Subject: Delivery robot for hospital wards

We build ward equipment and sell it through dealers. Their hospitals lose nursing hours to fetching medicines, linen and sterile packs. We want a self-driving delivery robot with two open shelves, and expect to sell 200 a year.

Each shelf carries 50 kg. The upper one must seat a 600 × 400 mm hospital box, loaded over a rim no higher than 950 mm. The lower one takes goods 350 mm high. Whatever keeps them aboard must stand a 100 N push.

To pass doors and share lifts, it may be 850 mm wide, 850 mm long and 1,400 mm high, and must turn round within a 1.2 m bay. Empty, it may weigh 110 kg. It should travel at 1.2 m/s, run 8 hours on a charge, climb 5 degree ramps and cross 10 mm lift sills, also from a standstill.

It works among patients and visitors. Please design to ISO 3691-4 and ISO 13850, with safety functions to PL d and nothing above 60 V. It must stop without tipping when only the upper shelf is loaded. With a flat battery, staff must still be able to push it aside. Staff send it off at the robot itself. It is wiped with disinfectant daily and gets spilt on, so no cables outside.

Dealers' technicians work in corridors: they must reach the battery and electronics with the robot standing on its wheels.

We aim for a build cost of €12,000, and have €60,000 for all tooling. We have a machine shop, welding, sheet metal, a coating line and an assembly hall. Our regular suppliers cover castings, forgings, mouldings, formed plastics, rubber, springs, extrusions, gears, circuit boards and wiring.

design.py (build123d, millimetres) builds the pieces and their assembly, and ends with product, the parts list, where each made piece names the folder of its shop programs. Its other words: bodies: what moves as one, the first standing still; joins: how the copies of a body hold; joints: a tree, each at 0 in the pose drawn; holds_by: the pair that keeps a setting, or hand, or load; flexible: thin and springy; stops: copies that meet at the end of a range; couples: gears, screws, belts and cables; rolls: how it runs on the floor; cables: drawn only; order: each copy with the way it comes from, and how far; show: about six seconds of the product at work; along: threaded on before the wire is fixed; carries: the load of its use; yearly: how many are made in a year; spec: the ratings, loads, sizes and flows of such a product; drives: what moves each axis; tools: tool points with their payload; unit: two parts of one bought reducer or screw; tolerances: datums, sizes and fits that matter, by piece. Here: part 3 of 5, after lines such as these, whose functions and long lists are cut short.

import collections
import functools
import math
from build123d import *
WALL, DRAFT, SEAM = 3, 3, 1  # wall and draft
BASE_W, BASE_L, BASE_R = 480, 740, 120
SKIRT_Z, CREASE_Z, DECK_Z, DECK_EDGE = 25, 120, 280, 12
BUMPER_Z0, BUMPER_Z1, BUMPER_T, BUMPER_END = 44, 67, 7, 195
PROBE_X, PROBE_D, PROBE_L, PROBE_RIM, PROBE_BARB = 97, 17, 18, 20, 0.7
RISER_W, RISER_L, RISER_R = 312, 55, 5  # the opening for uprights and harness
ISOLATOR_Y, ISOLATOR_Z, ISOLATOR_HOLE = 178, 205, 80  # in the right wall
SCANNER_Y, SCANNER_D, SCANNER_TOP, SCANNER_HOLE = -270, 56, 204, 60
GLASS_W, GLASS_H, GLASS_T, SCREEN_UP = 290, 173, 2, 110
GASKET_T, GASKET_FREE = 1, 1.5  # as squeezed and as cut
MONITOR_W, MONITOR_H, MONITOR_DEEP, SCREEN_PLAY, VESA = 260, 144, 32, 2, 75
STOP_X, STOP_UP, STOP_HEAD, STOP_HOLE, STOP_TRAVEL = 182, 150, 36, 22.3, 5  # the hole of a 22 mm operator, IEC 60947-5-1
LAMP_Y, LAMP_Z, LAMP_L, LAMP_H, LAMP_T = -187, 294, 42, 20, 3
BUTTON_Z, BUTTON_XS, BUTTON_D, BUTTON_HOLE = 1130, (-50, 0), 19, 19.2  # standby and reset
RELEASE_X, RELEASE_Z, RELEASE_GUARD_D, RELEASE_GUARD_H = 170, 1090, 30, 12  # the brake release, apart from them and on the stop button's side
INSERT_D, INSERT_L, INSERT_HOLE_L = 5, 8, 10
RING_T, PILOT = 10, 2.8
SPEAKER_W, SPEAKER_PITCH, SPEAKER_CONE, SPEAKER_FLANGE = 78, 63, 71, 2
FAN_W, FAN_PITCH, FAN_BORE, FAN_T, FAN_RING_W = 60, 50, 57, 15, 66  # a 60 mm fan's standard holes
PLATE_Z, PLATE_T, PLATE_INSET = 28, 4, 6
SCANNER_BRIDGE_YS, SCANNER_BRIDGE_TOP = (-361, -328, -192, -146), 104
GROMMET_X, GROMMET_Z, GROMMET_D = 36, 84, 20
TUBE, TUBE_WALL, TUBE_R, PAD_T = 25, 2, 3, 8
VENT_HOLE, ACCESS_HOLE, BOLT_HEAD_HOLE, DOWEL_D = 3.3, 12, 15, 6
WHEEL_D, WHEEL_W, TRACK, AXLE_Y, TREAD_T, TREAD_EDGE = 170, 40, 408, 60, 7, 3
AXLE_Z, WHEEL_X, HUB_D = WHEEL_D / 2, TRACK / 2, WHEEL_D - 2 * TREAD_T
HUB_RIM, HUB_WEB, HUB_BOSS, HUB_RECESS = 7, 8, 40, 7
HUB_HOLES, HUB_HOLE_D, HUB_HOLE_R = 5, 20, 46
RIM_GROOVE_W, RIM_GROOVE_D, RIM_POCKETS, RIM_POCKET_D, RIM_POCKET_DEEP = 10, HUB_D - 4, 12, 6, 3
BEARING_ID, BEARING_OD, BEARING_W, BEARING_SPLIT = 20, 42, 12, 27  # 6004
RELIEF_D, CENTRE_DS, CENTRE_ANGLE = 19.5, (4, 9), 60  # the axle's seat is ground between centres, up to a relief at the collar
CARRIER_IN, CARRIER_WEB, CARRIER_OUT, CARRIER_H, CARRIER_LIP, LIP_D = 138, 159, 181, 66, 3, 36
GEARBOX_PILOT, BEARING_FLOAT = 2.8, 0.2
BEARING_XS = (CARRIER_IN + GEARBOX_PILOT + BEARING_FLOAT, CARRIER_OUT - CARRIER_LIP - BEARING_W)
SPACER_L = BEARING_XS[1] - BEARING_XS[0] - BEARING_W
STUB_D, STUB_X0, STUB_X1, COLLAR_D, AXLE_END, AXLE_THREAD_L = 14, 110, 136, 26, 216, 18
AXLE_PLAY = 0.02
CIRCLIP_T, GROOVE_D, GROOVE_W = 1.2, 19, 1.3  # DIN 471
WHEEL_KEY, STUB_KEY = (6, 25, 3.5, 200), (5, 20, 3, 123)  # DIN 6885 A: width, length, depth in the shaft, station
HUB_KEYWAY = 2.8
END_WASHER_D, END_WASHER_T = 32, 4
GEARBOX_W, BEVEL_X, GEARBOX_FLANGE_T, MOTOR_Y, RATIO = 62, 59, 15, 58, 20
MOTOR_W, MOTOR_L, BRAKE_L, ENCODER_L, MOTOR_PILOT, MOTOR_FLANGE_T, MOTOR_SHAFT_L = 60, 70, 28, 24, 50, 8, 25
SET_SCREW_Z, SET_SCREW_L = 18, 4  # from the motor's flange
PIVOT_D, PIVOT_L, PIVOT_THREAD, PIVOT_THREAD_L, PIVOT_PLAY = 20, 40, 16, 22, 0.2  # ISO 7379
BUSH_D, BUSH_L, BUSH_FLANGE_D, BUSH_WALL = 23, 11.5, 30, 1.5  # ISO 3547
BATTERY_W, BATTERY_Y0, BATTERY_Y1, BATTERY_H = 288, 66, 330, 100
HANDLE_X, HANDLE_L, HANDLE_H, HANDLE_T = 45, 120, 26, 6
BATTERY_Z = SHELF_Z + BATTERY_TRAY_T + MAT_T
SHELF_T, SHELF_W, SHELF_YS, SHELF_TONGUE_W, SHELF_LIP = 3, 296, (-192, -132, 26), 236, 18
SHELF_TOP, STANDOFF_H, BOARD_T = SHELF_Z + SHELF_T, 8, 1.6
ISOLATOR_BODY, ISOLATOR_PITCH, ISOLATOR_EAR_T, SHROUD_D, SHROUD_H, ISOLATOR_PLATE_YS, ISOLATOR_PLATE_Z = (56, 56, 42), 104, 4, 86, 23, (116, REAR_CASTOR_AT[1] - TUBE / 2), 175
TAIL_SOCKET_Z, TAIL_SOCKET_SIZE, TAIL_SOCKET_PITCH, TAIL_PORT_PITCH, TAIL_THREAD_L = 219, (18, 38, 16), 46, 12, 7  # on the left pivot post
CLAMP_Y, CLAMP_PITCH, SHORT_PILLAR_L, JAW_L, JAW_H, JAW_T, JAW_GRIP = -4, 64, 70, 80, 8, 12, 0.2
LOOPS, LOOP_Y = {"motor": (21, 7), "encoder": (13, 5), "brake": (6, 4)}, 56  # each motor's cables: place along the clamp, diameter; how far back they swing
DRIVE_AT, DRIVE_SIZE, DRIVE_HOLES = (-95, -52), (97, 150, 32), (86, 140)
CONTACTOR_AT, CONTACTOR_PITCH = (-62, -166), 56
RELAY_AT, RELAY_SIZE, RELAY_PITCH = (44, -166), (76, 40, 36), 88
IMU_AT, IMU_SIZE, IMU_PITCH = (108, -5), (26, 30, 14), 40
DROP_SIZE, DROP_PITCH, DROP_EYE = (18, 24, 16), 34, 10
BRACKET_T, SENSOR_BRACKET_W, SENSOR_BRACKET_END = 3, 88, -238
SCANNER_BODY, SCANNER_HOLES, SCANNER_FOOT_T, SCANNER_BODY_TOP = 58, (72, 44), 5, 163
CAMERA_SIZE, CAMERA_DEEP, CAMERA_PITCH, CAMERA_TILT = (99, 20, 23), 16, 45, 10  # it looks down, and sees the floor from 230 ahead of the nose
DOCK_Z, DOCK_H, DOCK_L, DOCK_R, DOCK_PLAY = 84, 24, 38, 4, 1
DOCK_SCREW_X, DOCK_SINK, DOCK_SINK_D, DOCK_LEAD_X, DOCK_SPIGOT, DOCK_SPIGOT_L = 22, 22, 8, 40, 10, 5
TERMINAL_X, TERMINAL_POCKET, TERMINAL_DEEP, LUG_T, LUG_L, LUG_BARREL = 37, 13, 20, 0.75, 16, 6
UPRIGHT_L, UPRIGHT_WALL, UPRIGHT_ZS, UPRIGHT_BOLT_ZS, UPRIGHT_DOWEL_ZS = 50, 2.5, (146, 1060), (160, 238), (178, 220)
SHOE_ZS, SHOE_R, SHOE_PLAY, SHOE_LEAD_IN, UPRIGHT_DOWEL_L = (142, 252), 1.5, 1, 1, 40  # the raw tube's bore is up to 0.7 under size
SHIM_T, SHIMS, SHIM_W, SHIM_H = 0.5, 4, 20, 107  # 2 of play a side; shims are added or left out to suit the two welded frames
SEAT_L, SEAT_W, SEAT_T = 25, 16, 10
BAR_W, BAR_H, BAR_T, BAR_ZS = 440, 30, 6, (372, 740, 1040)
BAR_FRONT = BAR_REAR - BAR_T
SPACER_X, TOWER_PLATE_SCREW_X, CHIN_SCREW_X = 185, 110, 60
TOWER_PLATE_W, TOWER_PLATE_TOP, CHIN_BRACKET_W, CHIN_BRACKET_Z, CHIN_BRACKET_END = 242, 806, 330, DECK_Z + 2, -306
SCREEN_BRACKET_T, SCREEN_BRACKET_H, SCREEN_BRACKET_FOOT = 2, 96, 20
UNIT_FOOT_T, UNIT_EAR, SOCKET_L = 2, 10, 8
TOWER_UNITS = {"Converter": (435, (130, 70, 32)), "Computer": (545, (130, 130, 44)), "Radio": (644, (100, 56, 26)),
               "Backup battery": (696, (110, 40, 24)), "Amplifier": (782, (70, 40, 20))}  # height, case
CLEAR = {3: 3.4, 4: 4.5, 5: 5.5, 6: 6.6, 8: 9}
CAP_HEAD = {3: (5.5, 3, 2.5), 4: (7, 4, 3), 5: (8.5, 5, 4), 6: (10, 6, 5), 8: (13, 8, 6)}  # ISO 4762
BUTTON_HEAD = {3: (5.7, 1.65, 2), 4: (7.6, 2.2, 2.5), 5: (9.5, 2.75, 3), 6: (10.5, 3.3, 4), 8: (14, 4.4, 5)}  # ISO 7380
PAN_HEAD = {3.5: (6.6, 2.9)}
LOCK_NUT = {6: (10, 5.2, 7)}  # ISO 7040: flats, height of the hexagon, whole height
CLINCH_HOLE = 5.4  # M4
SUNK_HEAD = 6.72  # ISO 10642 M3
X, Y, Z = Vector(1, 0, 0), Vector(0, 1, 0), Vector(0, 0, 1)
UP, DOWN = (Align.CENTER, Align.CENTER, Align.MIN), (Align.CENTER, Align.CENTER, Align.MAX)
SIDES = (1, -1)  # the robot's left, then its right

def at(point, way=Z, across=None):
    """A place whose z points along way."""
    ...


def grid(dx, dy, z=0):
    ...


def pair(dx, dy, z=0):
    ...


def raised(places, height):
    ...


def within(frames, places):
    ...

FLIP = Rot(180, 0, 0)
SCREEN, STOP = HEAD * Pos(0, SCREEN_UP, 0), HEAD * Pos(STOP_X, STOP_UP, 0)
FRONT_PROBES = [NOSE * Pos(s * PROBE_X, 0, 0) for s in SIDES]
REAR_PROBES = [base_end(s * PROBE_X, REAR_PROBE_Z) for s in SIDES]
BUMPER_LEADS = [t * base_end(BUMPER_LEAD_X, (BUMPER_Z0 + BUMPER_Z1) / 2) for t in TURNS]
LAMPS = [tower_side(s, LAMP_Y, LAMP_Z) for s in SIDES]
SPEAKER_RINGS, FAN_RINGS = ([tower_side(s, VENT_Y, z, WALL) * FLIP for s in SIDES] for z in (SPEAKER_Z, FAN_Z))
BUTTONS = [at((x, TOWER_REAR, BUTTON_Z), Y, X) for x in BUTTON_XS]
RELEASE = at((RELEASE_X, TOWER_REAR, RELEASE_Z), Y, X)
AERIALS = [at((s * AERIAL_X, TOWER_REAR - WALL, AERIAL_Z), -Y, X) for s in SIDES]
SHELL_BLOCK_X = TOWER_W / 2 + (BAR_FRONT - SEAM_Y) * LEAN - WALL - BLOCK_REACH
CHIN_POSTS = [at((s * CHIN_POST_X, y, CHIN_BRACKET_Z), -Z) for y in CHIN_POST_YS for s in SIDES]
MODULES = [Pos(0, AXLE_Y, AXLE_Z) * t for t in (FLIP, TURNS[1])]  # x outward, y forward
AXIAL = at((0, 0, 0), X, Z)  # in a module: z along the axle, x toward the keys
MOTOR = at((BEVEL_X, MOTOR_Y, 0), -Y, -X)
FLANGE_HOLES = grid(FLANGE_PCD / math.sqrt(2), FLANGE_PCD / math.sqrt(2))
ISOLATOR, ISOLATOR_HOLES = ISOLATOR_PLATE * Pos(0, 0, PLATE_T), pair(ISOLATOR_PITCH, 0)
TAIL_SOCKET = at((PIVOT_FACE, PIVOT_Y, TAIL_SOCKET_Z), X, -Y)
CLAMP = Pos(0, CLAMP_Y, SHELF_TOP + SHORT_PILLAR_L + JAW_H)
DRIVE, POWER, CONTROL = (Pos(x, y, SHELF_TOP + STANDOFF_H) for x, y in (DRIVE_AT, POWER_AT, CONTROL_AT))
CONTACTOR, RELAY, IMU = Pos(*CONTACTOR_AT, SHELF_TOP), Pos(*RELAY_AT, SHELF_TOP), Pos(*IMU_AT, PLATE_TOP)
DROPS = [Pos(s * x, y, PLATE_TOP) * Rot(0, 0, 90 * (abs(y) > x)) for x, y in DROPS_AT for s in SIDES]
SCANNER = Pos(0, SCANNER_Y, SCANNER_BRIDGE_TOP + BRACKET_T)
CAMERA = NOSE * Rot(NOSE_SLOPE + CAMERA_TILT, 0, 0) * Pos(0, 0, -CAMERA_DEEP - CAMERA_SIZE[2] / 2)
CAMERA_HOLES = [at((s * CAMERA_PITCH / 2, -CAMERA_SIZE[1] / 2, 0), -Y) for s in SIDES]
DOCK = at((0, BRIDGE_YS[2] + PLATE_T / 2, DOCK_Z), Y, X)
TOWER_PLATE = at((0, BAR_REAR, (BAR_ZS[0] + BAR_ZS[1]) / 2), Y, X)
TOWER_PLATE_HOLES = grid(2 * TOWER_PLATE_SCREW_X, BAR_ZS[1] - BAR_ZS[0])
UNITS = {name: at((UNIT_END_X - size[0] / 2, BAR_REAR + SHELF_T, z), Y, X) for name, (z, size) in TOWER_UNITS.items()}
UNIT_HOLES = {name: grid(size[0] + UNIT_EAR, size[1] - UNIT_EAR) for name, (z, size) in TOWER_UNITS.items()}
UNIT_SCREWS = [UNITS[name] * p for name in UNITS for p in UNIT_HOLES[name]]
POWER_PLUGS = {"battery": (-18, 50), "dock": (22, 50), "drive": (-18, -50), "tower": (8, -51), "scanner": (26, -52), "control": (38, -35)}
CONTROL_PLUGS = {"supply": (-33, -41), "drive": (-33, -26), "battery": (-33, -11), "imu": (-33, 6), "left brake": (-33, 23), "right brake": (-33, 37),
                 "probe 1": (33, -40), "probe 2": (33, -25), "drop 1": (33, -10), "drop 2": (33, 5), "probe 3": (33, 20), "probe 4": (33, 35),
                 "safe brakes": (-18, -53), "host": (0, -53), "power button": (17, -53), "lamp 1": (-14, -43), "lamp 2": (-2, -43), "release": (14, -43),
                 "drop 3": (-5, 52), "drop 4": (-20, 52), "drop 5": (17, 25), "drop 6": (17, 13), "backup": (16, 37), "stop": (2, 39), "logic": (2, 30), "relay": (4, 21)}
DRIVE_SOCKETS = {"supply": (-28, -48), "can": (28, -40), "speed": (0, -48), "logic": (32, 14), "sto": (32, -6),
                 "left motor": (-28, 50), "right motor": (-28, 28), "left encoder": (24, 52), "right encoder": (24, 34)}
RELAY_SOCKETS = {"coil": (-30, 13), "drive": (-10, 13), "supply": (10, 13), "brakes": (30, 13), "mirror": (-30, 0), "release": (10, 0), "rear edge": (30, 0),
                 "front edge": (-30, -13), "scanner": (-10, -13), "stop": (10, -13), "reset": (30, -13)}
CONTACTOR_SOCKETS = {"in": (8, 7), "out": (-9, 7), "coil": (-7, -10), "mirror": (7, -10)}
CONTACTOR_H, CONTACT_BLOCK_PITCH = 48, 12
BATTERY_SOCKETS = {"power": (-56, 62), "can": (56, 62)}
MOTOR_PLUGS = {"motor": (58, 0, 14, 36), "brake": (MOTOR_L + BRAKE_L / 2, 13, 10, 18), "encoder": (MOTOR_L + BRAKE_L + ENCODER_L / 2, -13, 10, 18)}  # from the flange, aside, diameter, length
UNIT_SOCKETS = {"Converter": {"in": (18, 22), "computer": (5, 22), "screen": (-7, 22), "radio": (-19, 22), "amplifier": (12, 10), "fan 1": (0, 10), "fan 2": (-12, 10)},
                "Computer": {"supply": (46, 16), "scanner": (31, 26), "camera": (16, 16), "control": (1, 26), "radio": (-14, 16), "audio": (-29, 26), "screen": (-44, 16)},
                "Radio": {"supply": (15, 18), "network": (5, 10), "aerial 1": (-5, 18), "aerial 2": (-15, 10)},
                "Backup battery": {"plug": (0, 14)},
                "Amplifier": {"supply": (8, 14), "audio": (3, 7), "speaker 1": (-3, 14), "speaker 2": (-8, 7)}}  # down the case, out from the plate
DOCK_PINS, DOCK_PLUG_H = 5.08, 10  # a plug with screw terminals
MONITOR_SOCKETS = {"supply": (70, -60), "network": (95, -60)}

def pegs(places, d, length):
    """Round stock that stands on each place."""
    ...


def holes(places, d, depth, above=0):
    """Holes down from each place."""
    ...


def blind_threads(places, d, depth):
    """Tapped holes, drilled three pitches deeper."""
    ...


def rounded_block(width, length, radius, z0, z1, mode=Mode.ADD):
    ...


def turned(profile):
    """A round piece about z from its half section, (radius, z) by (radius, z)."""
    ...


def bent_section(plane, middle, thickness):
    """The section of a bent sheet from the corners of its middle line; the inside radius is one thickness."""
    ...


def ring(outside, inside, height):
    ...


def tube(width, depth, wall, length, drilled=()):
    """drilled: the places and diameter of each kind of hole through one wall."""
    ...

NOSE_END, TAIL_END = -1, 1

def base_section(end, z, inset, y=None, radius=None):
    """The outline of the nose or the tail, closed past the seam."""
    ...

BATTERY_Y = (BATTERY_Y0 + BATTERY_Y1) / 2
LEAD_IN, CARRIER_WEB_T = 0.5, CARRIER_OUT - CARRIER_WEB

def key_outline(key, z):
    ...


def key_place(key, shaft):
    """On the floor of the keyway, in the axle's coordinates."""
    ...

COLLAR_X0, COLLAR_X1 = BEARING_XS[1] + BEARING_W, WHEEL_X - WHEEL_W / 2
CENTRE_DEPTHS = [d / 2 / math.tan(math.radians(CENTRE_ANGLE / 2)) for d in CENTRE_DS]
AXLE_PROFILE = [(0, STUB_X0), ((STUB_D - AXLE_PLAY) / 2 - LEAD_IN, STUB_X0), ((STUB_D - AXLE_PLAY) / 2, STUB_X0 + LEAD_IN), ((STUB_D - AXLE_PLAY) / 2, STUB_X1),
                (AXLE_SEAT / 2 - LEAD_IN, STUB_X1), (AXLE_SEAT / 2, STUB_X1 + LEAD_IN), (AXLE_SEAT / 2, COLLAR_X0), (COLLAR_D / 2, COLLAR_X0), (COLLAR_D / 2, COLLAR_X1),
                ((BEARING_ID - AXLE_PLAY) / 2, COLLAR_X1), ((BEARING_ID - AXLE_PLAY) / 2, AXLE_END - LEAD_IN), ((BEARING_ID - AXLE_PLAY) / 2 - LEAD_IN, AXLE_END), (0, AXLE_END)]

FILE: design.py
def make_axle():
    with BuildPart() as axle:
        add(turned(AXLE_PROFILE))
        for station, root in ((BEARING_XS[0], GROOVE_D), (COLLAR_X0, RELIEF_D)):
            with BuildSketch(Plane.XY.offset(station)):
                Circle(COLLAR_D / 2)
                Circle(root / 2, mode=Mode.SUBTRACT)
            extrude(amount=-GROOVE_W, mode=Mode.SUBTRACT)
        for end, d, depth in zip((Pos(0, 0, STUB_X0), Pos(0, 0, AXLE_END) * FLIP), CENTRE_DS, CENTRE_DEPTHS):
            with Locations(end):
                Cone(d / 2, 0, depth, align=UP, mode=Mode.SUBTRACT)
        for key, shaft in ((WHEEL_KEY, BEARING_ID), (STUB_KEY, STUB_D)):
            extrude(key_place(key, shaft) * key_outline(key, 0), key[0], mode=Mode.SUBTRACT)
        blind_threads([Pos(0, 0, AXLE_END)], 8, AXLE_THREAD_L)
    return axle.part


RIM_POCKET_PLACES = [Rot(0, 0, 360 * k / RIM_POCKETS) * at((RIM_GROOVE_D / 2, 0, 0), X) for k in range(RIM_POCKETS)]


def rim():
    """The groove holds the tread against scrub, and the pockets in its floor take the torque."""
    with BuildPart() as blank:
        Cylinder(HUB_D / 2, WHEEL_W)
        with BuildSketch():
            Circle(WHEEL_D / 2)
            Circle(RIM_GROOVE_D / 2, mode=Mode.SUBTRACT)
        extrude(amount=RIM_GROOVE_W / 2, both=True, mode=Mode.SUBTRACT)
        holes(RIM_POCKET_PLACES, RIM_POCKET_D, RIM_POCKET_DEEP)
    return blank.part


def make_wheel_hub():
    with BuildPart() as hub:
        add(rim())
        holes([Pos(0, 0, WHEEL_W / 2)], HUB_D - 2 * HUB_RIM, HUB_RECESS)
        for s in SIDES:
            with BuildSketch(Plane.XY.offset(s * HUB_WEB / 2)):
                Circle(HUB_D / 2 - HUB_RIM)
                Circle(HUB_BOSS / 2, mode=Mode.SUBTRACT)
            extrude(amount=s * WHEEL_W, mode=Mode.SUBTRACT)
        with PolarLocations(HUB_HOLE_R, HUB_HOLES):
            Hole(HUB_HOLE_D / 2)
        with Locations(FLIP * Pos(0, 0, WHEEL_W / 2)):
            CounterSinkHole(BEARING_ID / 2, BEARING_ID / 2 + LEAD_IN, counter_sink_angle=90)
        Box(BEARING_ID / 2 + HUB_KEYWAY, WHEEL_KEY[0], WHEEL_W, align=(Align.MIN, Align.CENTER, Align.CENTER), mode=Mode.SUBTRACT)
    return hub.part


def make_tread():
    """Moulded onto the hub, it fills the rim's groove and pockets; it is then trued to the hub's bore within 0.1."""
    with BuildPart() as tread:
        Cylinder(WHEEL_D / 2, WHEEL_W)
        fillet(tread.edges().filter_by(GeomType.CIRCLE), TREAD_EDGE)
        add(rim(), mode=Mode.SUBTRACT)
    return tread.part


SPACER_BORE = BEARING_ID + 0.1


def make_bearing_spacer():
    """Between the inner rings."""
    return ring(COLLAR_D, SPACER_BORE, SPACER_L)


def make_end_washer():
    return ring(END_WASHER_D, CLEAR[8], END_WASHER_T)


# ---------------------------------------------------------------- tower frame

UPRIGHT_H = UPRIGHT_ZS[1] - UPRIGHT_ZS[0]
UPRIGHT_HOLES, UPRIGHT_DOWELS = ([at((TUBE / 2, 0, z - UPRIGHT_ZS[0]), X) for z in zs] for zs in (UPRIGHT_BOLT_ZS, UPRIGHT_DOWEL_ZS))
SHOE_SIZE = (TUBE - 2 * UPRIGHT_WALL - SHOE_PLAY, UPRIGHT_L - 2 * UPRIGHT_WALL - SHOE_PLAY)
SHIM_HOLES = [Pos(z - SHOE_ZS[0] - SHIM_H / 2, 0, SHIM_T) for z in UPRIGHT_BOLT_ZS + UPRIGHT_DOWEL_ZS]
SHOE_THREADS, SHOE_DOWELS = ([at((SHOE_SIZE[0] / 2, 0, z - SHOE_ZS[0]), X) for z in zs] for zs in (UPRIGHT_BOLT_ZS, UPRIGHT_DOWEL_ZS))
BAR_HOLES, BAR_THREADS = pair(2 * SHELL_BLOCK_X, 0, BAR_T), [p for x in (SPACER_X, TOWER_PLATE_SCREW_X, CHIN_SCREW_X) for p in pair(2 * x, 0, BAR_T)]
TOWER_PLATE_THREADS = within([TOWER_PLATE.inverse()], UNIT_SCREWS)


def make_upright():
    with BuildPart() as upright:
        add(tube(TUBE, UPRIGHT_L, UPRIGHT_WALL, UPRIGHT_H, [(UPRIGHT_HOLES, CLEAR[8])]))
        holes(UPRIGHT_DOWELS, DOWEL_D, TUBE)
    return upright.part


def make_upright_shoe():
    """Slides into the upright's foot, and is welded in against the outer wall. It stands on the leg's seat; two bolts draw it onto the shims, and two dowels lock it."""
    with BuildPart() as shoe:
        rounded_block(*SHOE_SIZE, SHOE_R, 0, SHOE_ZS[1] - SHOE_ZS[0])
        chamfer(shoe.faces().sort_by(Axis.Z)[-1].edges(), SHOE_LEAD_IN)
        holes(SHOE_THREADS, 8, SHOE_SIZE[0])
        holes(SHOE_DOWELS, DOWEL_D, SHOE_SIZE[0])
    return shoe.part


def make_tower_seat():
    """Welded to the front leg; the tower stands on it while it is shimmed and bolted."""
    with BuildPart() as seat:
        Box(SEAT_L, SEAT_W, SEAT_T, align=(Align.MAX, Align.CENTER, Align.MAX))
    return seat.part


def make_tower_shim():
    """Goes in from the front once the tower stands; the seat brings its holes in line."""
    with BuildPart() as shim:
        rounded_block(SHIM_H, SHIM_W, TUBE_R, 0, SHIM_T)
        holes(SHIM_HOLES, CLEAR[8], SHIM_T)
    return shim.part


def make_cross_bar():
    with BuildPart() as bar:
        Box(BAR_W, BAR_H, BAR_T, align=UP)
        holes(BAR_HOLES, CLEAR[4], BAR_T)
        holes(BAR_THREADS, 4, BAR_T)
    return bar.part


def make_tower_plate():
    with BuildPart() as plate:
        with BuildSketch():
            with Locations((0, (BAR_ZS[1] - BAR_ZS[0] + BAR_H) / 2)):
                RectangleRounded(TOWER_PLATE_W, TOWER_PLATE_TOP - BAR_ZS[0] + BAR_H / 2, RISER_R, align=(Align.CENTER, Align.MAX))
        extrude(amount=SHELF_T)
        holes(raised(TOWER_PLATE_HOLES, SHELF_T), CLEAR[4], SHELF_T)
        holes(TOWER_PLATE_THREADS, 3, SHELF_T)
    return plate.part


CHIN_BRACKET_MIDDLE = [(CHIN_BRACKET_END, CHIN_BRACKET_Z + BRACKET_T / 2), (BAR_FRONT - BRACKET_T / 2, CHIN_BRACKET_Z + BRACKET_T / 2), (BAR_FRONT - BRACKET_T / 2, BAR_ZS[0] + BAR_H / 2)]
CHIN_BRACKET_SCREWS = [at((s * CHIN_SCREW_X, BAR_FRONT - BRACKET_T, BAR_ZS[0]), -Y) for s in SIDES]


def make_chin_bracket():
    with BuildPart() as bracket:
        extrude(bent_section(Plane.YZ, CHIN_BRACKET_MIDDLE, BRACKET_T), CHIN_BRACKET_W / 2, both=True)
        holes(raised(CHIN_POSTS, -BRACKET_T), CLEAR[4], 0, BRACKET_T)
        holes(CHIN_BRACKET_SCREWS, CLEAR[4], BRACKET_T)
    return bracket.part


SCREEN_LEG = MONITOR_W / 2 + SCREEN_PLAY + SCREEN_BRACKET_T
SCREEN_BRACKET_MIDDLE = [(s * x, z - SCREEN_BRACKET_T / 2) for s in (-1, 1) for x, z in
                         [(SCREEN_LEG, -MONITOR_DEEP), (SCREEN_LEG, -WALL), (SCREEN_LEG + SCREEN_BRACKET_FOOT, -WALL)][::s]]


def make_screen_bracket():
    """Screwed to the screen's VESA 75 holes, its feet draw the glass onto the gasket."""
    with BuildPart() as bracket:
        extrude(bent_section(Plane.XZ, SCREEN_BRACKET_MIDDLE, SCREEN_BRACKET_T), SCREEN_BRACKET_H / 2, both=True)
        holes(grid(VESA, VESA, -MONITOR_DEEP), CLEAR[4], SCREEN_BRACKET_T)
    return bracket.part


# ---------------------------------------------------------------- bought units, modelled from outside

def make_castor_plate(c):
    with BuildPart() as plate:
        with Locations((0, 0, -c.plate_t / 2)):
            Box(*c.plate, c.plate_t)
        fillet(plate.edges().filter_by(Axis.Z), 2.5 * c.plate_t)
        with GridLocations(*c.holes, 2, 2):
            Hole(c.hole / 2)
        with Locations((0, 0, -c.plate_t)):  # upper ball race
            Cone(0.36 * c.race, 0.46 * c.race, 0.45 * c.race_h, rotation=(180, 0, 0), align=(Align.CENTER, Align.CENTER, Align.MIN))
        floor = c.plate_t + c.race_h + c.sheet
        with Locations((0, 0, -floor / 2 - 0.2)):  # king pin, riveted under the fork
            Cylinder(c.axle / 2 + 1, floor + 0.4 - c.plate_t)
        with Locations((0, 0, -floor - 0.2)):
            Cone(0.8 * c.axle + 1, 0.6 * c.axle, 0.3 * c.axle, rotation=(180, 0, 0), align=(Align.CENTER, Align.CENTER, Align.MIN))
        Cylinder(0.8 * c.axle, c.plate_t, mode=Mode.SUBTRACT)  # the pin's head lies sunk in the plate
    return plate.part


def make_castor_fork(c):
    top, axle = -c.plate_t - c.race_h, c.d / 2 - c.height
    with BuildPart() as fork:
        with BuildSketch(Plane.YZ):  # bent sheet: a crown and two legs
            with Locations((0, top - c.height)):
                RectangleRounded(c.hub + 2 * c.sheet, 2 * c.height, 2.5 * c.sheet)
                RectangleRounded(c.hub, 2 * c.height - 2 * c.sheet, 1.5 * c.sheet, mode=Mode.SUBTRACT)
        extrude(amount=2 * c.d, both=True)
        with BuildSketch(Plane.XZ):  # outline from the side
            with Locations((-c.trail, axle)):
                Circle(1.3 * c.axle)
            with Locations((0, top - c.race_h / 2)):
                Rectangle(c.race, c.race_h)
            make_hull()
        extrude(amount=c.d, both=True, mode=Mode.INTERSECT)
        with Locations((0, 0, top)):  # lower ball race
            Cone(c.race / 2, 0.46 * c.race, 0.5 * c.race_h, align=(Align.CENTER, Align.CENTER, Align.MIN))
        with Locations((0, 0, top)):
            Cylinder(c.axle / 2 + 1.1, 3 * c.race_h, mode=Mode.SUBTRACT)
        with Locations(Location((-c.trail, 0, axle), (90, 0, 0))):
            Cylinder(c.axle / 2, c.hub + 2 * c.sheet + 1.6 * c.axle)
        for side in (-1, 1):  # bolt head and nut
            with BuildSketch(Plane((-c.trail, side * (c.hub / 2 + c.sheet), axle), (1, 0, 0), (0, side, 0))):
                RegularPolygon(0.8 * c.axle, 6, major_radius=False)
            extrude(amount=0.65 * c.axle)
    return fork.part


def make_castor_wheel(c):
    with BuildPart() as wheel:
        with Locations(Location((-c.trail, 0, c.d / 2 - c.height), (90, 0, 0))):
            Cylinder(c.d / 2, c.width)
        fillet(wheel.edges().filter_by(GeomType.CIRCLE), 0.16 * c.width)
        for side in (-1, 1):
            with Locations(Location((-c.trail, side * c.width / 2, c.d / 2 - c.height), (90, 0, 0))):
                Cylinder(0.38 * c.d, 0.06 * c.width, mode=Mode.SUBTRACT)  # the rim lies in from the tread
                Cylinder(0.33 * c.d, 0.6 * c.width, mode=Mode.SUBTRACT)
        with Locations(Location((-c.trail, 0, c.d / 2 - c.height), (90, 0, 0))):
            Cylinder(0.9 * c.axle + 2, c.hub - 0.4)
            Cylinder(c.axle / 2 + 0.1, 2 * c.hub, mode=Mode.SUBTRACT)
    return wheel.part


GEARBOX_HOLES = within([AXIAL * Pos(0, 0, CARRIER_IN)], FLANGE_HOLES)
MOTOR_HOLES = within([MOTOR * FLIP], FLANGE_HOLES)
OUTPUT_STEPS = [(16, 46, 98), (26, 98, STUB_X1 - 0.5)]  # diameter, from and to along the axle
INPUT_STEPS = [(24, 4, 32), (12, 32, MOTOR_Y - 8.5)]  # the same, from the motor's flange
SET_SCREW = at((0, -(STUB_D - AXLE_PLAY) / 2 - SET_SCREW_L, SET_SCREW_Z), -Y)

def make_gearbox():
    with BuildPart() as case:
        with Locations((BEVEL_X, 0, 0)):
            Box(GEARBOX_W, GEARBOX_W, GEARBOX_W)
        chamfer(case.edges().filter_by(Axis.X), 4)
        pegs([AXIAL * Pos(0, 0, BEVEL_X)], MOTOR_W, CARRIER_IN - BEVEL_X)
        pegs([MOTOR], MOTOR_W - 8, MOTOR_Y)
        with BuildSketch(Plane(AXIAL).offset(CARRIER_IN - GEARBOX_FLANGE_T)):
            RectangleRounded(CARRIER_H - 2, CARRIER_H - 2, 5)
        extrude(amount=GEARBOX_FLANGE_T)
        with BuildSketch(Plane(MOTOR)):
            RectangleRounded(MOTOR_W, MOTOR_W, 4)
        extrude(amount=12)
        pegs([AXIAL * Pos(0, 0, CARRIER_IN)], BEARING_OD - 0.04, GEARBOX_PILOT)
        holes([AXIAL * Pos(0, 0, BEARING_XS[0])], LIP_D, BEARING_XS[0] - STUB_X1 + 0.5)
        holes([MOTOR * FLIP], MOTOR_PILOT, 3.5)
        holes([MOTOR * FLIP], 24.2, 5)
        for frame, steps in ((AXIAL, OUTPUT_STEPS), (MOTOR, INPUT_STEPS)):
            for d, start, end in steps:
                holes([frame * Pos(0, 0, end + 0.1)], d + 0.2, end - start + 0.2)
        holes(GEARBOX_HOLES, 6, GEARBOX_FLANGE_T)
        holes(MOTOR_HOLES, 4, 12)
        holes([MOTOR * SET_SCREW], 7, 1, GEARBOX_W)
    return case.part


def keyed_socket(steps, start, end, *set_screws):
    with BuildPart() as shaft:
        for d, z0, z1 in steps:
            pegs([Pos(0, 0, z0)], d, z1 - z0)
        holes([Pos(0, 0, end)], STUB_D, end - start)
        with Locations((0, 0, start)):
            Box(STUB_D / 2 + 2.3, STUB_KEY[0], end - start, align=(Align.MIN, Align.CENTER, Align.MIN), mode=Mode.SUBTRACT)
        for place in set_screws:
            holes([place], 4, 2 * SET_SCREW_L, SET_SCREW_L)
    return shaft.part


def make_gearbox_output():
    return keyed_socket(OUTPUT_STEPS, STUB_X0 - 2, STUB_X1)


def make_gearbox_input():
    return keyed_socket(INPUT_STEPS, 0, MOTOR_SHAFT_L + 1, SET_SCREW)


def motor_plug(name):
    """Where the cable leaves, along the motor and toward the gearbox."""
    station, aside, d, length = MOTOR_PLUGS[name]
    return Pos(MOTOR_W / 2 + SOCKET_L, aside, length - station)


def angled_plug(name):
    station, aside, d, length = MOTOR_PLUGS[name]
    pegs([at((MOTOR_W / 3, aside, -station), X)], d - 2, MOTOR_W / 6 + SOCKET_L)
    pegs([motor_plug(name) * FLIP], d, length + d / 2)


ROTOR_STEPS = [(STUB_D - AXLE_PLAY, -16, MOTOR_SHAFT_L), (30, -60, -16), (8, -MOTOR_L - BRAKE_L - 12, -60)]


def make_motor():
    with BuildPart() as motor:
        rounded_block(MOTOR_W, MOTOR_W, 4, -MOTOR_L, 0)
        holes(raised(FLANGE_HOLES, -MOTOR_FLANGE_T), 13, MOTOR_L)
        holes(FLANGE_HOLES, CLEAR[4], MOTOR_FLANGE_T)
        pegs([Pos(0, 0, 0)], MOTOR_PILOT - 0.04, 3)
        angled_plug("motor")
        for d, start, end in ROTOR_STEPS:
            holes([Pos(0, 0, end + 0.1)], d + 0.2, end - start + 0.2)
    return motor.part


def make_motor_rotor():
    with BuildPart() as rotor:
        for d, start, end in ROTOR_STEPS:
            pegs([Pos(0, 0, start)], d, end - start)
        extrude(key_place((*STUB_KEY[:3], 14), STUB_D) * key_outline(STUB_KEY, 0), STUB_KEY[0])
    return rotor.part


def make_motor_brake():
    with BuildPart() as brake:
        pegs([Pos(0, 0, -MOTOR_L - BRAKE_L)], MOTOR_W - 4, BRAKE_L)
        holes([Pos(0, 0, -MOTOR_L)], 8.2, BRAKE_L)
        angled_plug("brake")
    return brake.part


def make_motor_encoder():
    with BuildPart() as encoder:
        pegs([Pos(0, 0, -MOTOR_L - BRAKE_L - ENCODER_L)], MOTOR_W - 5, ENCODER_L)
        fillet(encoder.edges().sort_by(Axis.Z)[0], 4)
        holes([Pos(0, 0, -MOTOR_L - BRAKE_L)], 8.2, 13)
        angled_plug("encoder")
    return encoder.part


def make_pivot_bush():
    bore, outside = PIVOT_D / 2, BUSH_D / 2
    return turned([(bore, BUSH_WALL), (bore, BUSH_WALL - BUSH_L), (outside, BUSH_WALL - BUSH_L), (outside, 0), (BUSH_FLANGE_D / 2, 0), (BUSH_FLANGE_D / 2, BUSH_WALL)])


def make_bearing_inner():
    return ring(BEARING_SPLIT, BEARING_ID, BEARING_W)


def make_bearing_outer():
    return ring(BEARING_OD, BEARING_SPLIT + 0.1, BEARING_W)


def make_circlip():
    inner = GROOVE_D / 2
    with BuildPart() as clip:
        with BuildSketch():
            with Locations((0, 0.5)):
                Circle(inner + 2.1)
            with Locations((0, -inner - 1)):
                RectangleRounded(11.6, 6, 1.5)
            Circle(inner, mode=Mode.SUBTRACT)
            Rectangle(3.6, 2 * inner, align=(Align.CENTER, Align.MAX), mode=Mode.SUBTRACT)
            with Locations((-3.8, -inner - 1.5), (3.8, -inner - 1.5)):
                Circle(1, mode=Mode.SUBTRACT)
        extrude(amount=CIRCLIP_T)
    return clip.part


def make_key(key):
    with BuildPart() as piece:
        extrude(key_outline(key, 0), key[0])
    return piece.part


def battery_socket(name):
    x, z = BATTERY_SOCKETS[name]
    return at((x, BATTERY_Y0 - BATTERY_Y, z), -Y)


def make_battery():
    with BuildPart() as pack:
        rounded_block(BATTERY_W, BATTERY_Y1 - BATTERY_Y0, 8, 0, BATTERY_H)
        fillet(pack.faces().sort_by(Axis.Z)[-1].edges(), 4)
        with BuildSketch(*[Plane((s * HANDLE_X, 0, BATTERY_H), x_dir=Y, z_dir=X) for s in SIDES]):
            RectangleRounded(HANDLE_L, 2 * HANDLE_H, 2 * HANDLE_T)
            RectangleRounded(HANDLE_L - 2 * HANDLE_T, 2 * (HANDLE_H - HANDLE_T), HANDLE_T, mode=Mode.SUBTRACT)
        extrude(amount=1.5 * HANDLE_T, both=True)
        pegs([battery_socket("power")], 20, SOCKET_L)
        pegs([battery_socket("can")], 12, SOCKET_L)
    return pack.part


ISOLATOR_SOCKETS = [at((ISOLATOR_BODY[0] / 2, s * 14, 16), X) for s in SIDES]
ISOLATOR_FACE = Pos(0, 0, ISOLATOR_BODY[2])


def make_isolator():
    """Its shroud lines the recess in the deck cover's wall."""
    with BuildPart() as switch:
        rounded_block(*ISOLATOR_BODY[:2], 6, 0, ISOLATOR_BODY[2])
        rounded_block(ISOLATOR_PITCH + 12, 12, 5, 0, ISOLATOR_EAR_T)
        pegs([ISOLATOR_FACE * Pos(0, 0, -WALL)], SHROUD_D, SHROUD_H + WALL)
        holes([ISOLATOR_FACE * Pos(0, 0, SHROUD_H)], ISOLATOR_HOLE, SHROUD_H)
        holes(raised(ISOLATOR_HOLES, ISOLATOR_EAR_T), CLEAR[4], ISOLATOR_EAR_T)
        holes([ISOLATOR_FACE], 10.2, 3)
        holes([ISOLATOR_FACE * Pos(0, 0, -2.9)], 16.2, 6.2)
        pegs([p * Pos(0, 0, -2) for p in ISOLATOR_SOCKETS], 14, SOCKET_L + 2)
    return switch.part


def make_isolator_knob():
    with BuildPart() as knob:
        add(turned([(0, 4), (20, 4), (20, 0.1), (5, 0.1), (5, -3), (8, -3), (8, -9), (0, -9)]))  # disc, shaft and cam
        rounded_block(12, 44, 5, 4, SHROUD_H)
    return knob.part


def eared_case(size, ears, screws, sockets, socket_d, fins=0):
    """A case on a thin foot with screw holes, with its sockets and cooling fins."""
    with BuildPart() as case:
        rounded_block(size[0], size[1], 3, 0, size[2])
        rounded_block(*ears, 3, 0, UNIT_FOOT_T)
        if fins:
            with Locations((0, 0, size[2])), GridLocations(size[0] / (fins + 1), 0, fins, 1):
                Box(4, size[1], 8, align=DOWN, mode=Mode.SUBTRACT)
        holes(raised(screws[1], UNIT_FOOT_T), CLEAR[screws[0]], UNIT_FOOT_T)
        if sockets:
            pegs(sockets, socket_d, SOCKET_L)
    return case.part


def on_top(sockets, height):
    return {name: Pos(x, y, height) for name, (x, y) in sockets.items()}


def unit_sockets(name):
    return {socket: at((TOWER_UNITS[name][1][0] / 2, y, z), X) for socket, (y, z) in UNIT_SOCKETS[name].items()}


def make_servo_drive():
    w, l, h = DRIVE_SIZE
    return eared_case((w, l - 22, h), (w, l), (3, grid(*DRIVE_HOLES)), list(on_top(DRIVE_SOCKETS, h).values()), 14)


def make_safety_relay():
    return eared_case(RELAY_SIZE, (RELAY_PITCH + 12, 20), (4, pair(RELAY_PITCH, 0)), list(on_top(RELAY_SOCKETS, RELAY_SIZE[2]).values()), 10)


def make_contactor():
    with BuildPart() as contactor:
        Cylinder(20, CONTACTOR_H, align=UP)
        rounded_block(CONTACTOR_PITCH + 12, 16, 6, 0, UNIT_FOOT_T)
        holes(pair(CONTACTOR_PITCH, 0, UNIT_FOOT_T), CLEAR[4], UNIT_FOOT_T)
        pegs(on_top(CONTACTOR_SOCKETS, CONTACTOR_H).values(), 12, SOCKET_L)
    return contactor.part


def make_imu():
    return eared_case(IMU_SIZE, (12, IMU_PITCH + 8), (3, pair(0, IMU_PITCH)), [Pos(0, 0, IMU_SIZE[2])], 8)


def make_drop_sensor():
    return eared_case(DROP_SIZE, (12, DROP_PITCH + 8), (3, pair(0, DROP_PITCH)), [Pos(0, 0, DROP_SIZE[2])], 8)


TAIL_PORTS = {f"{name} {way}": at((s * TAIL_SOCKET_SIZE[0] / 2, k * TAIL_PORT_PITCH, TAIL_SOCKET_SIZE[2] / 2 + UNIT_FOOT_T), s * X)
              for k, name in enumerate(("edge", "probe 3", "probe 4"), -1) for s, way in zip(SIDES, ("in", "out"))}


def make_tail_socket():
    """The deck cover's three leads unplug here, once it has slid back a hand's width."""
    return eared_case(TAIL_SOCKET_SIZE, (12, TAIL_SOCKET_PITCH + 8), (3, pair(0, TAIL_SOCKET_PITCH)), list(TAIL_PORTS.values()), 8)


def make_cable_lug():
    """On a contact's terminal screw, its neck bent forward toward the lead."""
    reach = DOCK_LEAD_X - TERMINAL_X
    with BuildPart() as lug:
        with BuildSketch():
            Circle(5.7 / 2)
            Rectangle(reach + 1.5, 2.8, align=(Align.MIN, Align.CENTER))
            Circle(3.2 / 2, mode=Mode.SUBTRACT)
        extrude(amount=LUG_T)
        with Locations((reach + 1.5, 0, 0)):
            Box(LUG_T, 2.8, LUG_L, align=(Align.MAX, Align.CENTER, Align.MIN))
        pegs([Pos(reach, 0, LUG_L - LUG_BARREL)], 3.3, LUG_BARREL)
    return lug.part


def make_tower_unit(name, fins=0):
    size = TOWER_UNITS[name][1]
    return eared_case(size, (size[0] + 2 * UNIT_EAR, size[1]), (3, UNIT_HOLES[name]), list(unit_sockets(name).values()), 7, fins)


SCANNER_SOCKETS = {name: at((x, SCANNER_BODY / 2, z), Y) for name, (x, z) in {"supply": (-14, 20), "network": (14, 20), "speed": (-14, 46), "safety": (14, 46)}.items()}


def make_scanner():
    foot, body, top = SCANNER_BRIDGE_TOP + BRACKET_T, SCANNER_BODY_TOP, SCANNER_TOP
    with BuildPart() as scanner:
        Cylinder(SCANNER_D / 2, top - foot, align=UP)
        fillet(scanner.edges().sort_by(Axis.Z)[-1], 4)
        rounded_block(SCANNER_BODY, SCANNER_BODY, 5, 0, body - foot)
        rounded_block(SCANNER_HOLES[0] + 12, SCANNER_BODY, 5, 0, SCANNER_FOOT_T)
        holes(grid(*SCANNER_HOLES, SCANNER_FOOT_T), CLEAR[4], SCANNER_FOOT_T)
        pegs(SCANNER_SOCKETS.values(), 12, SOCKET_L)
    return scanner.part


CAMERA_SOCKET = at((-CAMERA_SIZE[0] / 2, 0, -3), -X)


def make_depth_camera():
    w, h, deep = CAMERA_SIZE
    with BuildPart() as camera:
        rounded_block(w, h, 5, -deep / 2, deep / 2)
        holes([Pos(x, 0, deep / 2) for x in (-32, -12, 8, 32)], 9, 1)  # lenses and projector
        holes(CAMERA_HOLES, 3, 5)
        pegs([CAMERA_SOCKET], 8, SOCKET_L)
    return camera.part


def make_probe():
    barb = [(PROBE_D / 2, -WALL - 4), (PROBE_D / 2 + PROBE_BARB, -WALL - 0.3), (PROBE_D / 2, -WALL - 0.3)]
    return turned([(0, -PROBE_L), (PROBE_D / 2, -PROBE_L), *barb, (PROBE_D / 2, 0), (PROBE_RIM / 2, 0), (PROBE_RIM / 2 - 1, 1.5), (7, 1.5), (7, 0.5), (0, 0.5)])


def make_bumper():
    with BuildPart() as edge:
        loft([base_section(TAIL_END, z, -BUMPER_T) for z in (BUMPER_Z0, BUMPER_Z1)], ruled=True)
        fillet(edge.edges().filter_by(Plane.XY).filter_by_position(Axis.Y, 0, BASE_L), BUMPER_T - 2)
        loft([base_section(TAIL_END, z, 0) for z in (SKIRT_Z, CREASE_Z)], ruled=True, mode=Mode.SUBTRACT)
        split(bisect_by=Plane.XZ.offset(-BUMPER_END), keep=Keep.BOTTOM)
    return edge.part


def monitor_socket(name):
    return Pos(*MONITOR_SOCKETS[name], -MONITOR_DEEP) * FLIP


def make_screen():
    with BuildPart() as screen:
        rounded_block(GLASS_W, GLASS_H, 3, GASKET_T, GASKET_T + GLASS_T)
        rounded_block(MONITOR_W, MONITOR_H, 5, -MONITOR_DEEP, GASKET_T)
        holes([p * FLIP for p in grid(VESA, VESA, -MONITOR_DEEP)], 4, 8)
        pegs([monitor_socket(name) for name in MONITOR_SOCKETS], 12, SOCKET_L)
    return screen.part


STOP_COLLAR, STOP_BARREL, STOP_CONTACTS = 3, 14, 32


def make_stop_body():
    return turned([(6.1, STOP_COLLAR), (6.1, -STOP_BARREL + 2), (0, -STOP_BARREL + 2), (0, -STOP_BARREL), (11, -STOP_BARREL), (11, 0), (14, 0), (14, STOP_COLLAR)])


def make_stop_head():
    under = STOP_COLLAR + STOP_TRAVEL
    with BuildPart() as head:
        pegs([Pos(0, 0, under)], STOP_HEAD, 8)
        fillet(head.edges().sort_by(Axis.Z)[-1], 6)
        pegs([Pos(0, 0, -6)], 12, under + 6)
    return head.part


def make_stop_nut():
    return ring(27, 22, 6)


def make_stop_contacts():
    with BuildPart() as contacts:
        rounded_block(22, 36, 2, -STOP_BARREL - STOP_CONTACTS, -STOP_BARREL)
    return contacts.part


def make_release_button():
    """Its cap lies sunk in a guard, and springs back when it is let go."""
    guard = RELEASE_GUARD_D / 2
    return turned([(0, -STOP_BARREL), (11, -STOP_BARREL), (11, 0), (guard, 0), (guard, RELEASE_GUARD_H), (guard - 2, RELEASE_GUARD_H),
                   (guard - 2, STOP_COLLAR), (guard - 3, STOP_COLLAR), (guard - 3, RELEASE_GUARD_H / 2), (0, RELEASE_GUARD_H / 2)])


BUTTON_L = 20


def make_button():
    return turned([(0, -BUTTON_L), (BUTTON_D / 2, -BUTTON_L), (BUTTON_D / 2, 0), (11, 0), (10, 2), (7.5, 2), (7.5, 1), (7, 1), (7, 2), (0, 2)])


def make_lamp():
    with BuildPart() as lamp:
        with BuildSketch():
            SlotOverall(LAMP_L, LAMP_H)
        extrude(amount=LAMP_T)
        fillet(lamp.faces().sort_by(Axis.Z)[-1].edges(), LAMP_T - 1)
    return lamp.part


SPEAKER_DEEP = 34


def make_speaker():
    with BuildPart() as speaker:
        rounded_block(SPEAKER_W, SPEAKER_W, 8, 0, SPEAKER_FLANGE)
        add(turned([(0, 0), (36, 0), (22, 20), (25, 20), (25, SPEAKER_DEEP), (0, SPEAKER_DEEP)]))  # basket and magnet
        add(turned([(0, 0), (33, 0), (10, 14), (0, 10)]), mode=Mode.SUBTRACT)  # cone
        holes(grid(SPEAKER_PITCH, SPEAKER_PITCH, SPEAKER_FLANGE), 4, SPEAKER_FLANGE)
    return speaker.part


def make_fan():
    with BuildPart() as fan:
        rounded_block(FAN_W, FAN_W, 4, 0, FAN_T)
        Hole(FAN_BORE / 2)
        holes(grid(FAN_PITCH, FAN_PITCH, FAN_T), 4.3, FAN_T)
        Cylinder(14, FAN_T, align=UP)
        with Locations((0, 0, FAN_T)), PolarLocations(21, 3):
            Box(16, 3, 2, align=DOWN)  # struts
        with Locations((0, 0, 6.5)), PolarLocations(19.5, 7):
            Box(14, 12, 1, rotation=(40, 0, 0))  # blades
    return fan.part


AERIAL_SIZE = (20, 80, 3)


def make_aerial():
    with BuildPart() as aerial:
        rounded_block(*AERIAL_SIZE[:2], 3, 0, AERIAL_SIZE[2])
    return aerial.part


def make_grommet():
    r = GROMMET_D / 2
    return turned([(r - 2.5, 2), (r - 2.5, -PLATE_T - 2), (r, -PLATE_T - 2), (r + 1.5, -PLATE_T), (r, -PLATE_T), (r, 0), (r + 2.5, 0), (r + 2.5, 2)])


# ---------------------------------------------------------------- standard parts

def socket_screw(d, length, head, key, top):
    with BuildPart() as screw:
        add(turned([(0, -length), (d / 2, -length), (d / 2, 0), *head, (0, top)]))
        with BuildSketch(Plane.XY.offset(top)):
            RegularPolygon(key / 2, 6, major_radius=False)
        extrude(amount=-0.5 * key, mode=Mode.SUBTRACT)
    return screw.part


@functools.cache
def cap_screw(d, length):
    head, high, key = CAP_HEAD[d]
    return socket_screw(d, length, [(head / 2, 0), (head / 2, 0.9 * high), (0.45 * head, high)], key, high)


@functools.cache
def button_screw(d, length):
    head, high, key = BUTTON_HEAD[d]
    return socket_screw(d, length, [(head / 2, 0), (head / 2, 0.2 * high), (0.42 * head, 0.6 * high), (0.65 * key, high)], key, high)


def shoulder_screw():
    """From the end of its shoulder, which is ground 0.04 under size."""
    shoulder, neck, head, top = (PIVOT_D - 0.04) / 2, 13.2 / 2, 30 / 2, PIVOT_L + 14
    with BuildPart() as screw:
        add(turned([(0, -PIVOT_THREAD_L), (PIVOT_THREAD / 2, -PIVOT_THREAD_L), (PIVOT_THREAD / 2, -4.8), (neck, -4.8), (neck, 0), (shoulder - LEAD_IN, 0), (shoulder, LEAD_IN),
                    (shoulder, PIVOT_L), (head, PIVOT_L), (head, top - 1.2), (head - 1.2, top), (0, top)]))
        with BuildSketch(Plane.XY.offset(top)):
            RegularPolygon(10 / 2, 6, major_radius=False)
        extrude(amount=-8.8, mode=Mode.SUBTRACT)
    return screw.part


def dowel(length):
    r = DOWEL_D / 2
    return turned([(0, 0), (r - 0.6, 0), (r, 0.6), (r, length - 0.6), (r - 0.6, length), (0, length)])


def set_screw(d, length):
    return socket_screw(d, length, [], d / 2, 0)


def sunk_screw(d, length):
    with BuildPart() as screw:
        add(turned([(0, -length), (d / 2, -length), (d / 2, (d - SUNK_HEAD) / 2), (SUNK_HEAD / 2, 0), (0, 0)]))
        with BuildSketch():
            RegularPolygon(1, 6, major_radius=False)
        extrude(amount=-1.2, mode=Mode.SUBTRACT)
    return screw.part


@functools.cache
def tapping_screw(d, length):
    head, high = PAN_HEAD[d]
    with BuildPart() as screw:
        add(turned([(0, -length), (0.1 * d, -length), (d / 2, 0.8 * d - length), (d / 2, 0), (head / 2, 0), (head / 2, 0.6 * high), (0.33 * head, high), (0, high)]))
        with Locations((0, 0, high)), PolarLocations(0, 2, angular_range=180):
            Box(head / 2, 0.8, high / 2, align=DOWN, mode=Mode.SUBTRACT)
    return screw.part


def nut(d, flats, height):
    with BuildPart() as piece:
        with BuildSketch():
            RegularPolygon(flats / 2, 6, major_radius=False)
            Circle(d / 2, mode=Mode.SUBTRACT)
        extrude(amount=height)
    return piece.part


def lock_nut(d):
    flats, hexagon, height = LOCK_NUT[d]
    with BuildPart() as piece:
        add(nut(d, flats, hexagon))
        add(turned([(d / 2, hexagon), (0.47 * flats, hexagon), (0.4 * flats, height), (d / 2, height)]))
    return piece.part


def clinch_nut():
    return turned([(2, -0.9), (CLINCH_HOLE / 2, -0.9), (CLINCH_HOLE / 2, 0), (3.95, 0), (3.95, 2), (2, 2)])


def insert():
    with BuildPart() as piece:
        Cylinder(INSERT_D / 2, INSERT_L, align=DOWN)
        Hole(4 / 2)
    return piece.part


def standoff(d, flats, length, stud):
    with BuildPart() as piece:
        with BuildSketch():
            RegularPolygon(flats / 2, 6, major_radius=False)
        extrude(amount=length)
        Cylinder(d / 2, stud, align=DOWN)
        holes([Pos(0, 0, length)], d, stud)
    return piece.part


# ---------------------------------------------------------------- harness

def run(start, end, way, lead):
    """The corners of a cable from socket to socket. In way, "z220" runs up or down to z = 220, and a bare "x" to the far end's x."""
    first, last = ((p * Pos(0, 0, lead)).position for p in (start, end))
    corners = [start.position, first]
    for leg in way.split():
        axis = "xyz".index(leg[0])
        corner = list(corners[-1])
        corner[axis] = float(leg[1:]) if leg[1:] else list(last)[axis]
        corners.append(Vector(corner))
    corners += [last, end.position]
    corners = [b for a, b in zip(corners, corners[1:]) if (b - a).length > 0.01]
    corners.insert(0, start.position)
    return [corners[0], *[b for a, b, c in zip(corners, corners[1:], corners[2:]) if (b - a).cross(c - b).length > 0.1], corners[-1]]


def cable(d, colour, start, end, way, *loop):
    """Bent at 3.2 d. A loop leads from a plug on a rocker into the clamp that start leaves."""
    radius = 3.2 * d
    corners = run(start, end, way, math.ceil(radius) + 1)
    through = [(corners[0], corners[1] - corners[0])]
    for a, b, c in zip(corners, corners[1:], corners[2:]):
        into, out = (b - a).normalized(), (c - b).normalized()
        reach = radius * math.tan(math.radians(into.get_angle(out)) / 2)
        through += [(b - into * reach, into), (b + out * reach, out)]
    through.append((corners[-1], corners[-1] - corners[-2]))
    points = [[body, list(place.position), list(Plane(place).z_dir)] for body, place in loop]
    return {"d": d, "finish": f"{colour} rubber", "through": points + [["frame", list(point), list(heading.normalized())] for point, heading in through]}


def sockets(frame, places, length=SOCKET_L):
    return {name: frame * place * Pos(0, 0, length) for name, place in places.items()}


def behind(place, depth):
    return place * Pos(0, 0, -depth) * FLIP


# Where the cables end, by unit and socket; z is the way out
ENDS = {
    "battery": sockets(Pos(0, BATTERY_Y, BATTERY_Z), {name: battery_socket(name) for name in BATTERY_SOCKETS}),
    "isolator": sockets(ISOLATOR, dict(zip(("in", "out"), ISOLATOR_SOCKETS))),
    "power": {**sockets(POWER, on_top(POWER_PLUGS, BOARD_T), 0),
              **{f"dock {k}": POWER * Pos(*POWER_PLUGS["dock"], BOARD_T) * pin for k, pin in enumerate(pair(DOCK_PINS, 0, DOCK_PLUG_H), 1)}},
    "control": sockets(CONTROL, on_top(CONTROL_PLUGS, BOARD_T), 0),
    "drive": sockets(DRIVE, on_top(DRIVE_SOCKETS, DRIVE_SIZE[2])),
    "contactor": sockets(CONTACTOR, on_top(CONTACTOR_SOCKETS, CONTACTOR_H)),
    "relay": sockets(RELAY, on_top(RELAY_SOCKETS, RELAY_SIZE[2])),
    "scanner": sockets(SCANNER, SCANNER_SOCKETS),
    "tail": sockets(TAIL_SOCKET, TAIL_PORTS),
    "screen": sockets(SCREEN, {name: monitor_socket(name) for name in MONITOR_SOCKETS}),
    **{name.lower(): sockets(UNITS[name], unit_sockets(name)) for name in UNITS},
    "camera": {"usb": CAMERA * CAMERA_SOCKET * Pos(0, 0, SOCKET_L)},
    "imu": {"plug": IMU * Pos(0, 0, IMU_SIZE[2] + SOCKET_L)},
    **{unit: {name: behind(button * p, STOP_BARREL + STOP_CONTACTS) for name, p in zip(("relay", "brakes"), pair(CONTACT_BLOCK_PITCH, 0))} for unit, button in (("stop", STOP), ("release", RELEASE))},
    "button": {name: behind(place, BUTTON_L) for name, place in zip(("power", "reset"), BUTTONS)},
    "edge": {name: behind(place, 0) for name, place in zip(("rear", "front"), BUMPER_LEADS)},
    **{unit: {str(k): place for k, place in enumerate(places, 1)} for unit, places in {
        "probe": [behind(p, PROBE_L) for p in FRONT_PROBES + REAR_PROBES],
        "drop": raised(DROPS, DROP_SIZE[2] + SOCKET_L),
        "contact": [behind(DOCK * p, LUG_L) for p in pair(2 * DOCK_LEAD_X, 0, DOCK_L)],
        "lamp": [behind(p, 0) for p in LAMPS],
        "speaker": raised(SPEAKER_RINGS, RING_T + SPEAKER_DEEP),
        "fan": raised(FAN_RINGS, RING_T + FAN_T),
        "aerial": raised(AERIALS, AERIAL_SIZE[2])}.items()},
    **{hand: {name: CLAMP * at((s * x, -JAW_T / 2, 0), -Y) for name, (x, d) in LOOPS.items()} for hand, s in zip(("left", "right"), SIDES)},
}


def motor_loop(hand, name):
    """From the motor's plug rearward between the gearboxes, up through the well, and forward into the clamp."""
    plug, grip = MODULES[hand == "right"] * MOTOR * motor_plug(name), ENDS[hand][name] * Pos(0, 0, -JAW_T)
    x, low, high = grip.position.X, plug.position.Z, grip.position.Z
    return [(f"{hand} carrier", plug), (f"{hand} carrier", at((x, LOOP_Y - (high - low) / 2, low), Y)), ("frame", at((x, LOOP_Y, (low + high) / 2))), ("frame", grip)]


def wire(d, colour, start, end, way):
    """From "unit/socket" to "unit/socket"; left and right are the motors, which hang on loops."""
    (unit, socket), (far_unit, far_socket) = start.split("/"), end.split("/")
    return cable(d, colour, ENDS[unit][socket], ENDS[far_unit][far_socket], way, *(motor_loop(unit, socket) if unit in ("left", "right") else []))


# Rail      Source                                      Feeds                                        Current
# 48 V      battery, isolator, power board fuse 20 A    contactor, drive's power stage, both motors  9 A rated, 18.5 A peak; red and orange, 2.5 and 1.5 mm2
# 48 V      power board fuse 5 A and main transistor    converter in the tower, 24 V converter       2.4 A; the power button turns it on, the controller holds it and lets go
# 55 V      dock, contacts, ideal diode, fuse 10 A      battery, to 54.8 V in five hours             6 A
# 24 V      power board converter, fuse 1 A             scanner                                      0.2 A
# 24 V      power board converter, fuse 2 A             controller, lamps, relay, coil and brakes;   1.2 A
#                                                       drive's logic and both encoders, in every stop
# 24 V      backup battery, stop and release buttons    both brakes, with all else dead              0.6 A while the release is held
# 12 V      tower converter                             computer, screen, radio, amplifier, fans     5 A
# 5, 3.3 V  controller board                            probes, drop and inertial sensors, processor 0.45 A
# Motors and their encoders go to the servo drive, brakes and lamps to the controller's transistors, and drive, battery and computer to its CAN bus.
# The safety relay reads two poles of the stop button, the scanner's two safety outputs, both switch edges, the release button's opening pole and the reset button.
# Every stop is a ramp (IEC 60204-1, category 1): the relay drops the drive's two SS1 inputs, and the drive slows at a monitored 1 m/s2, which needs a grip of 0.4.
# After 1.5 s, or at once if the drive leaves its ramp, the relay drops both STO inputs and both poles of the brakes' supply, which has a cable of its own.
# After the scanner's stop the robot goes on once the field has been clear for 2 s. Stop button, edges and release also drop the contactor, and need the reset.
# The relay closes again only if the contactor's mirror contact and the drive's STO feedback have followed it.
# The drive's encoder outputs choose the scanner's protective field: 1.3 m ahead of the nose at full speed, for a stop of 1.05 m. Down ramps it runs at 0.5 m/s, and slows at half the rate.
# The release opens the brakes only while it is held, on two poles, and through the stop button's third pole: letting go or pressing the red button closes them.
# Scanner and screen reach the computer by Ethernet, the camera by USB; the fans run from the converter.
# The robot carries no mains and nothing over 60 V. The harness is tied to the frame and sleeved at sheet edges; ties, sleeves and loose plugs are left off
CABLES = [
    wire(8, "red", "isolator/out", "power/battery", "y56 x-84 y-80 x y z"),
    wire(8, "red", "battery/power", "isolator/in", "y28 z152 x z y"),
    wire(7, "orange", "left/motor", "drive/left motor", "y-52 x-48 y x z"),
    wire(7, "orange", "right/motor", "drive/right motor", "y-36 z268 y-84 x y z"),
    wire(8, "red", "power/drive", "contactor/in", "z243 x-108 y-69 x y"),
    wire(8, "red", "contactor/out", "drive/supply", "z234 y x"),
    wire(5, "green", "left/encoder", "drive/left encoder", "y-36 z268 x-108 z212 y x z"),
    wire(5, "green", "right/encoder", "drive/right encoder", "y-28 z260 y-64 x y z"),
    wire(4, "black", "left/brake", "control/left brake", "y z184 x z"),
    wire(4, "black", "right/brake", "control/right brake", "y-40 z248 y x z"),
    wire(4, "red", "power/dock 1", "contact/1", "z180 x60 y32 z136 x88 y140 x z"),
    wire(4, "black", "power/dock 2", "contact/2", "z180 x-4 z208 x-44 y32 z136 x-72 y140 x z"),
    wire(5, "blue", "scanner/network", "computer/scanner", "y-208 z196 x120 y z x"),
    wire(5, "black", "power/control", "control/supply", "z184 x8 y-144 x y z"),
    wire(4, "blue", "control/drive", "drive/can", "z y-48 x y"),
    wire(4, "blue", "control/battery", "battery/can", "z176 x96 y-32 x z y"),
    wire(4, "black", "control/logic", "drive/logic", "z176 x76 y8 z y x"),
    wire(4, "black", "control/relay", "relay/supply", "z y-88 x y"),
    wire(4, "yellow", "relay/brakes", "control/safe brakes", "x112 y x z"),
    wire(4, "yellow", "relay/drive", "drive/sto", "z y x"),
    wire(3, "yellow", "contactor/mirror", "relay/mirror", "z220 x-32 y-196 z y x"),
    wire(4, "yellow", "relay/coil", "contactor/coil", "z y-208 x y"),
    wire(5, "red", "power/tower", "converter/in", "z244 x112 y z"),
    wire(4, "black", "power/scanner", "scanner/supply", "z176 x88 y x-40 z x"),
    wire(4, "black", "converter/computer", "computer/supply", "y-135 z y"),
    wire(4, "black", "converter/radio", "radio/supply", "x60 y-132 z y"),
    wire(4, "black", "converter/amplifier", "amplifier/supply", "x56 y-128 z720 y z x"),
    wire(4, "blue", "computer/radio", "radio/network", "x54 y-135 z y"),
    wire(3, "grey", "computer/audio", "amplifier/audio", "y-132 z y"),
    wire(4, "black", "camera/usb", "computer/camera", "x-72 y-200 x-36 z272 x60 y z x"),
    wire(4, "blue", "control/host", "computer/control", "z188 y-172 z408 y-128 z y x"),
    wire(5, "yellow", "stop/relay", "relay/stop", "y z1080 x120 z240 x z"),
    wire(4, "grey", "stop/brakes", "control/stop", "y-144 x120 z236 x76 y x z"),
    wire(4, "yellow", "button/reset", "relay/reset", "x44 y-132 z580 y-180 z232 y-208 x y z"),
    wire(4, "yellow", "edge/front", "relay/front edge", "y-328 z100 y-208 z x y"),
    wire(4, "yellow", "edge/rear", "tail/edge in", "y340 z136 x160 y304 x192 y160 x220 z y-160 x y"),
    wire(4, "yellow", "tail/edge out", "relay/rear edge", "x112 y x z"),
    wire(4, "yellow", "scanner/safety", "relay/scanner", "y-216 x40 z120 x0 z164 y z228 x z"),
    wire(4, "green", "drive/speed", "scanner/speed", "y-188 z164 y z116 x z"),
    wire(4, "yellow", "release/relay", "relay/release", "y-188 z1060 y-132 z336 x y z"),
    wire(4, "red", "backup battery/plug", "control/backup", "x60 y-140 x92 z440 x64 z196 y-88 x y z"),
    wire(4, "black", "converter/screen", "screen/supply", "x y-136 z536 y-176 z x44 y x"),
    wire(5, "blue", "computer/screen", "screen/network", "x120 z x80 y-232 x128 y x"),
    wire(4, "grey", "button/power", "control/power button", "y-176 x76 z536 y-148 z196 x y z"),
    wire(4, "grey", "release/brakes", "control/release", "x120 y-152 z216 x88 y x z"),

    wire(4, "grey", "lamp/1", "control/lamp 1", "x164 y-132 z328 x y-160 z224 y z"),
    wire(4, "grey", "lamp/2", "control/lamp 2", "x-164 y-132 z320 x y-160 z208 y z"),
    wire(3, "grey", "imu/plug", "control/imu", "x152 z188 y x z"),
    wire(3, "grey", "probe/1", "control/probe 1", "y-308 z y-132 x z184 y z"),
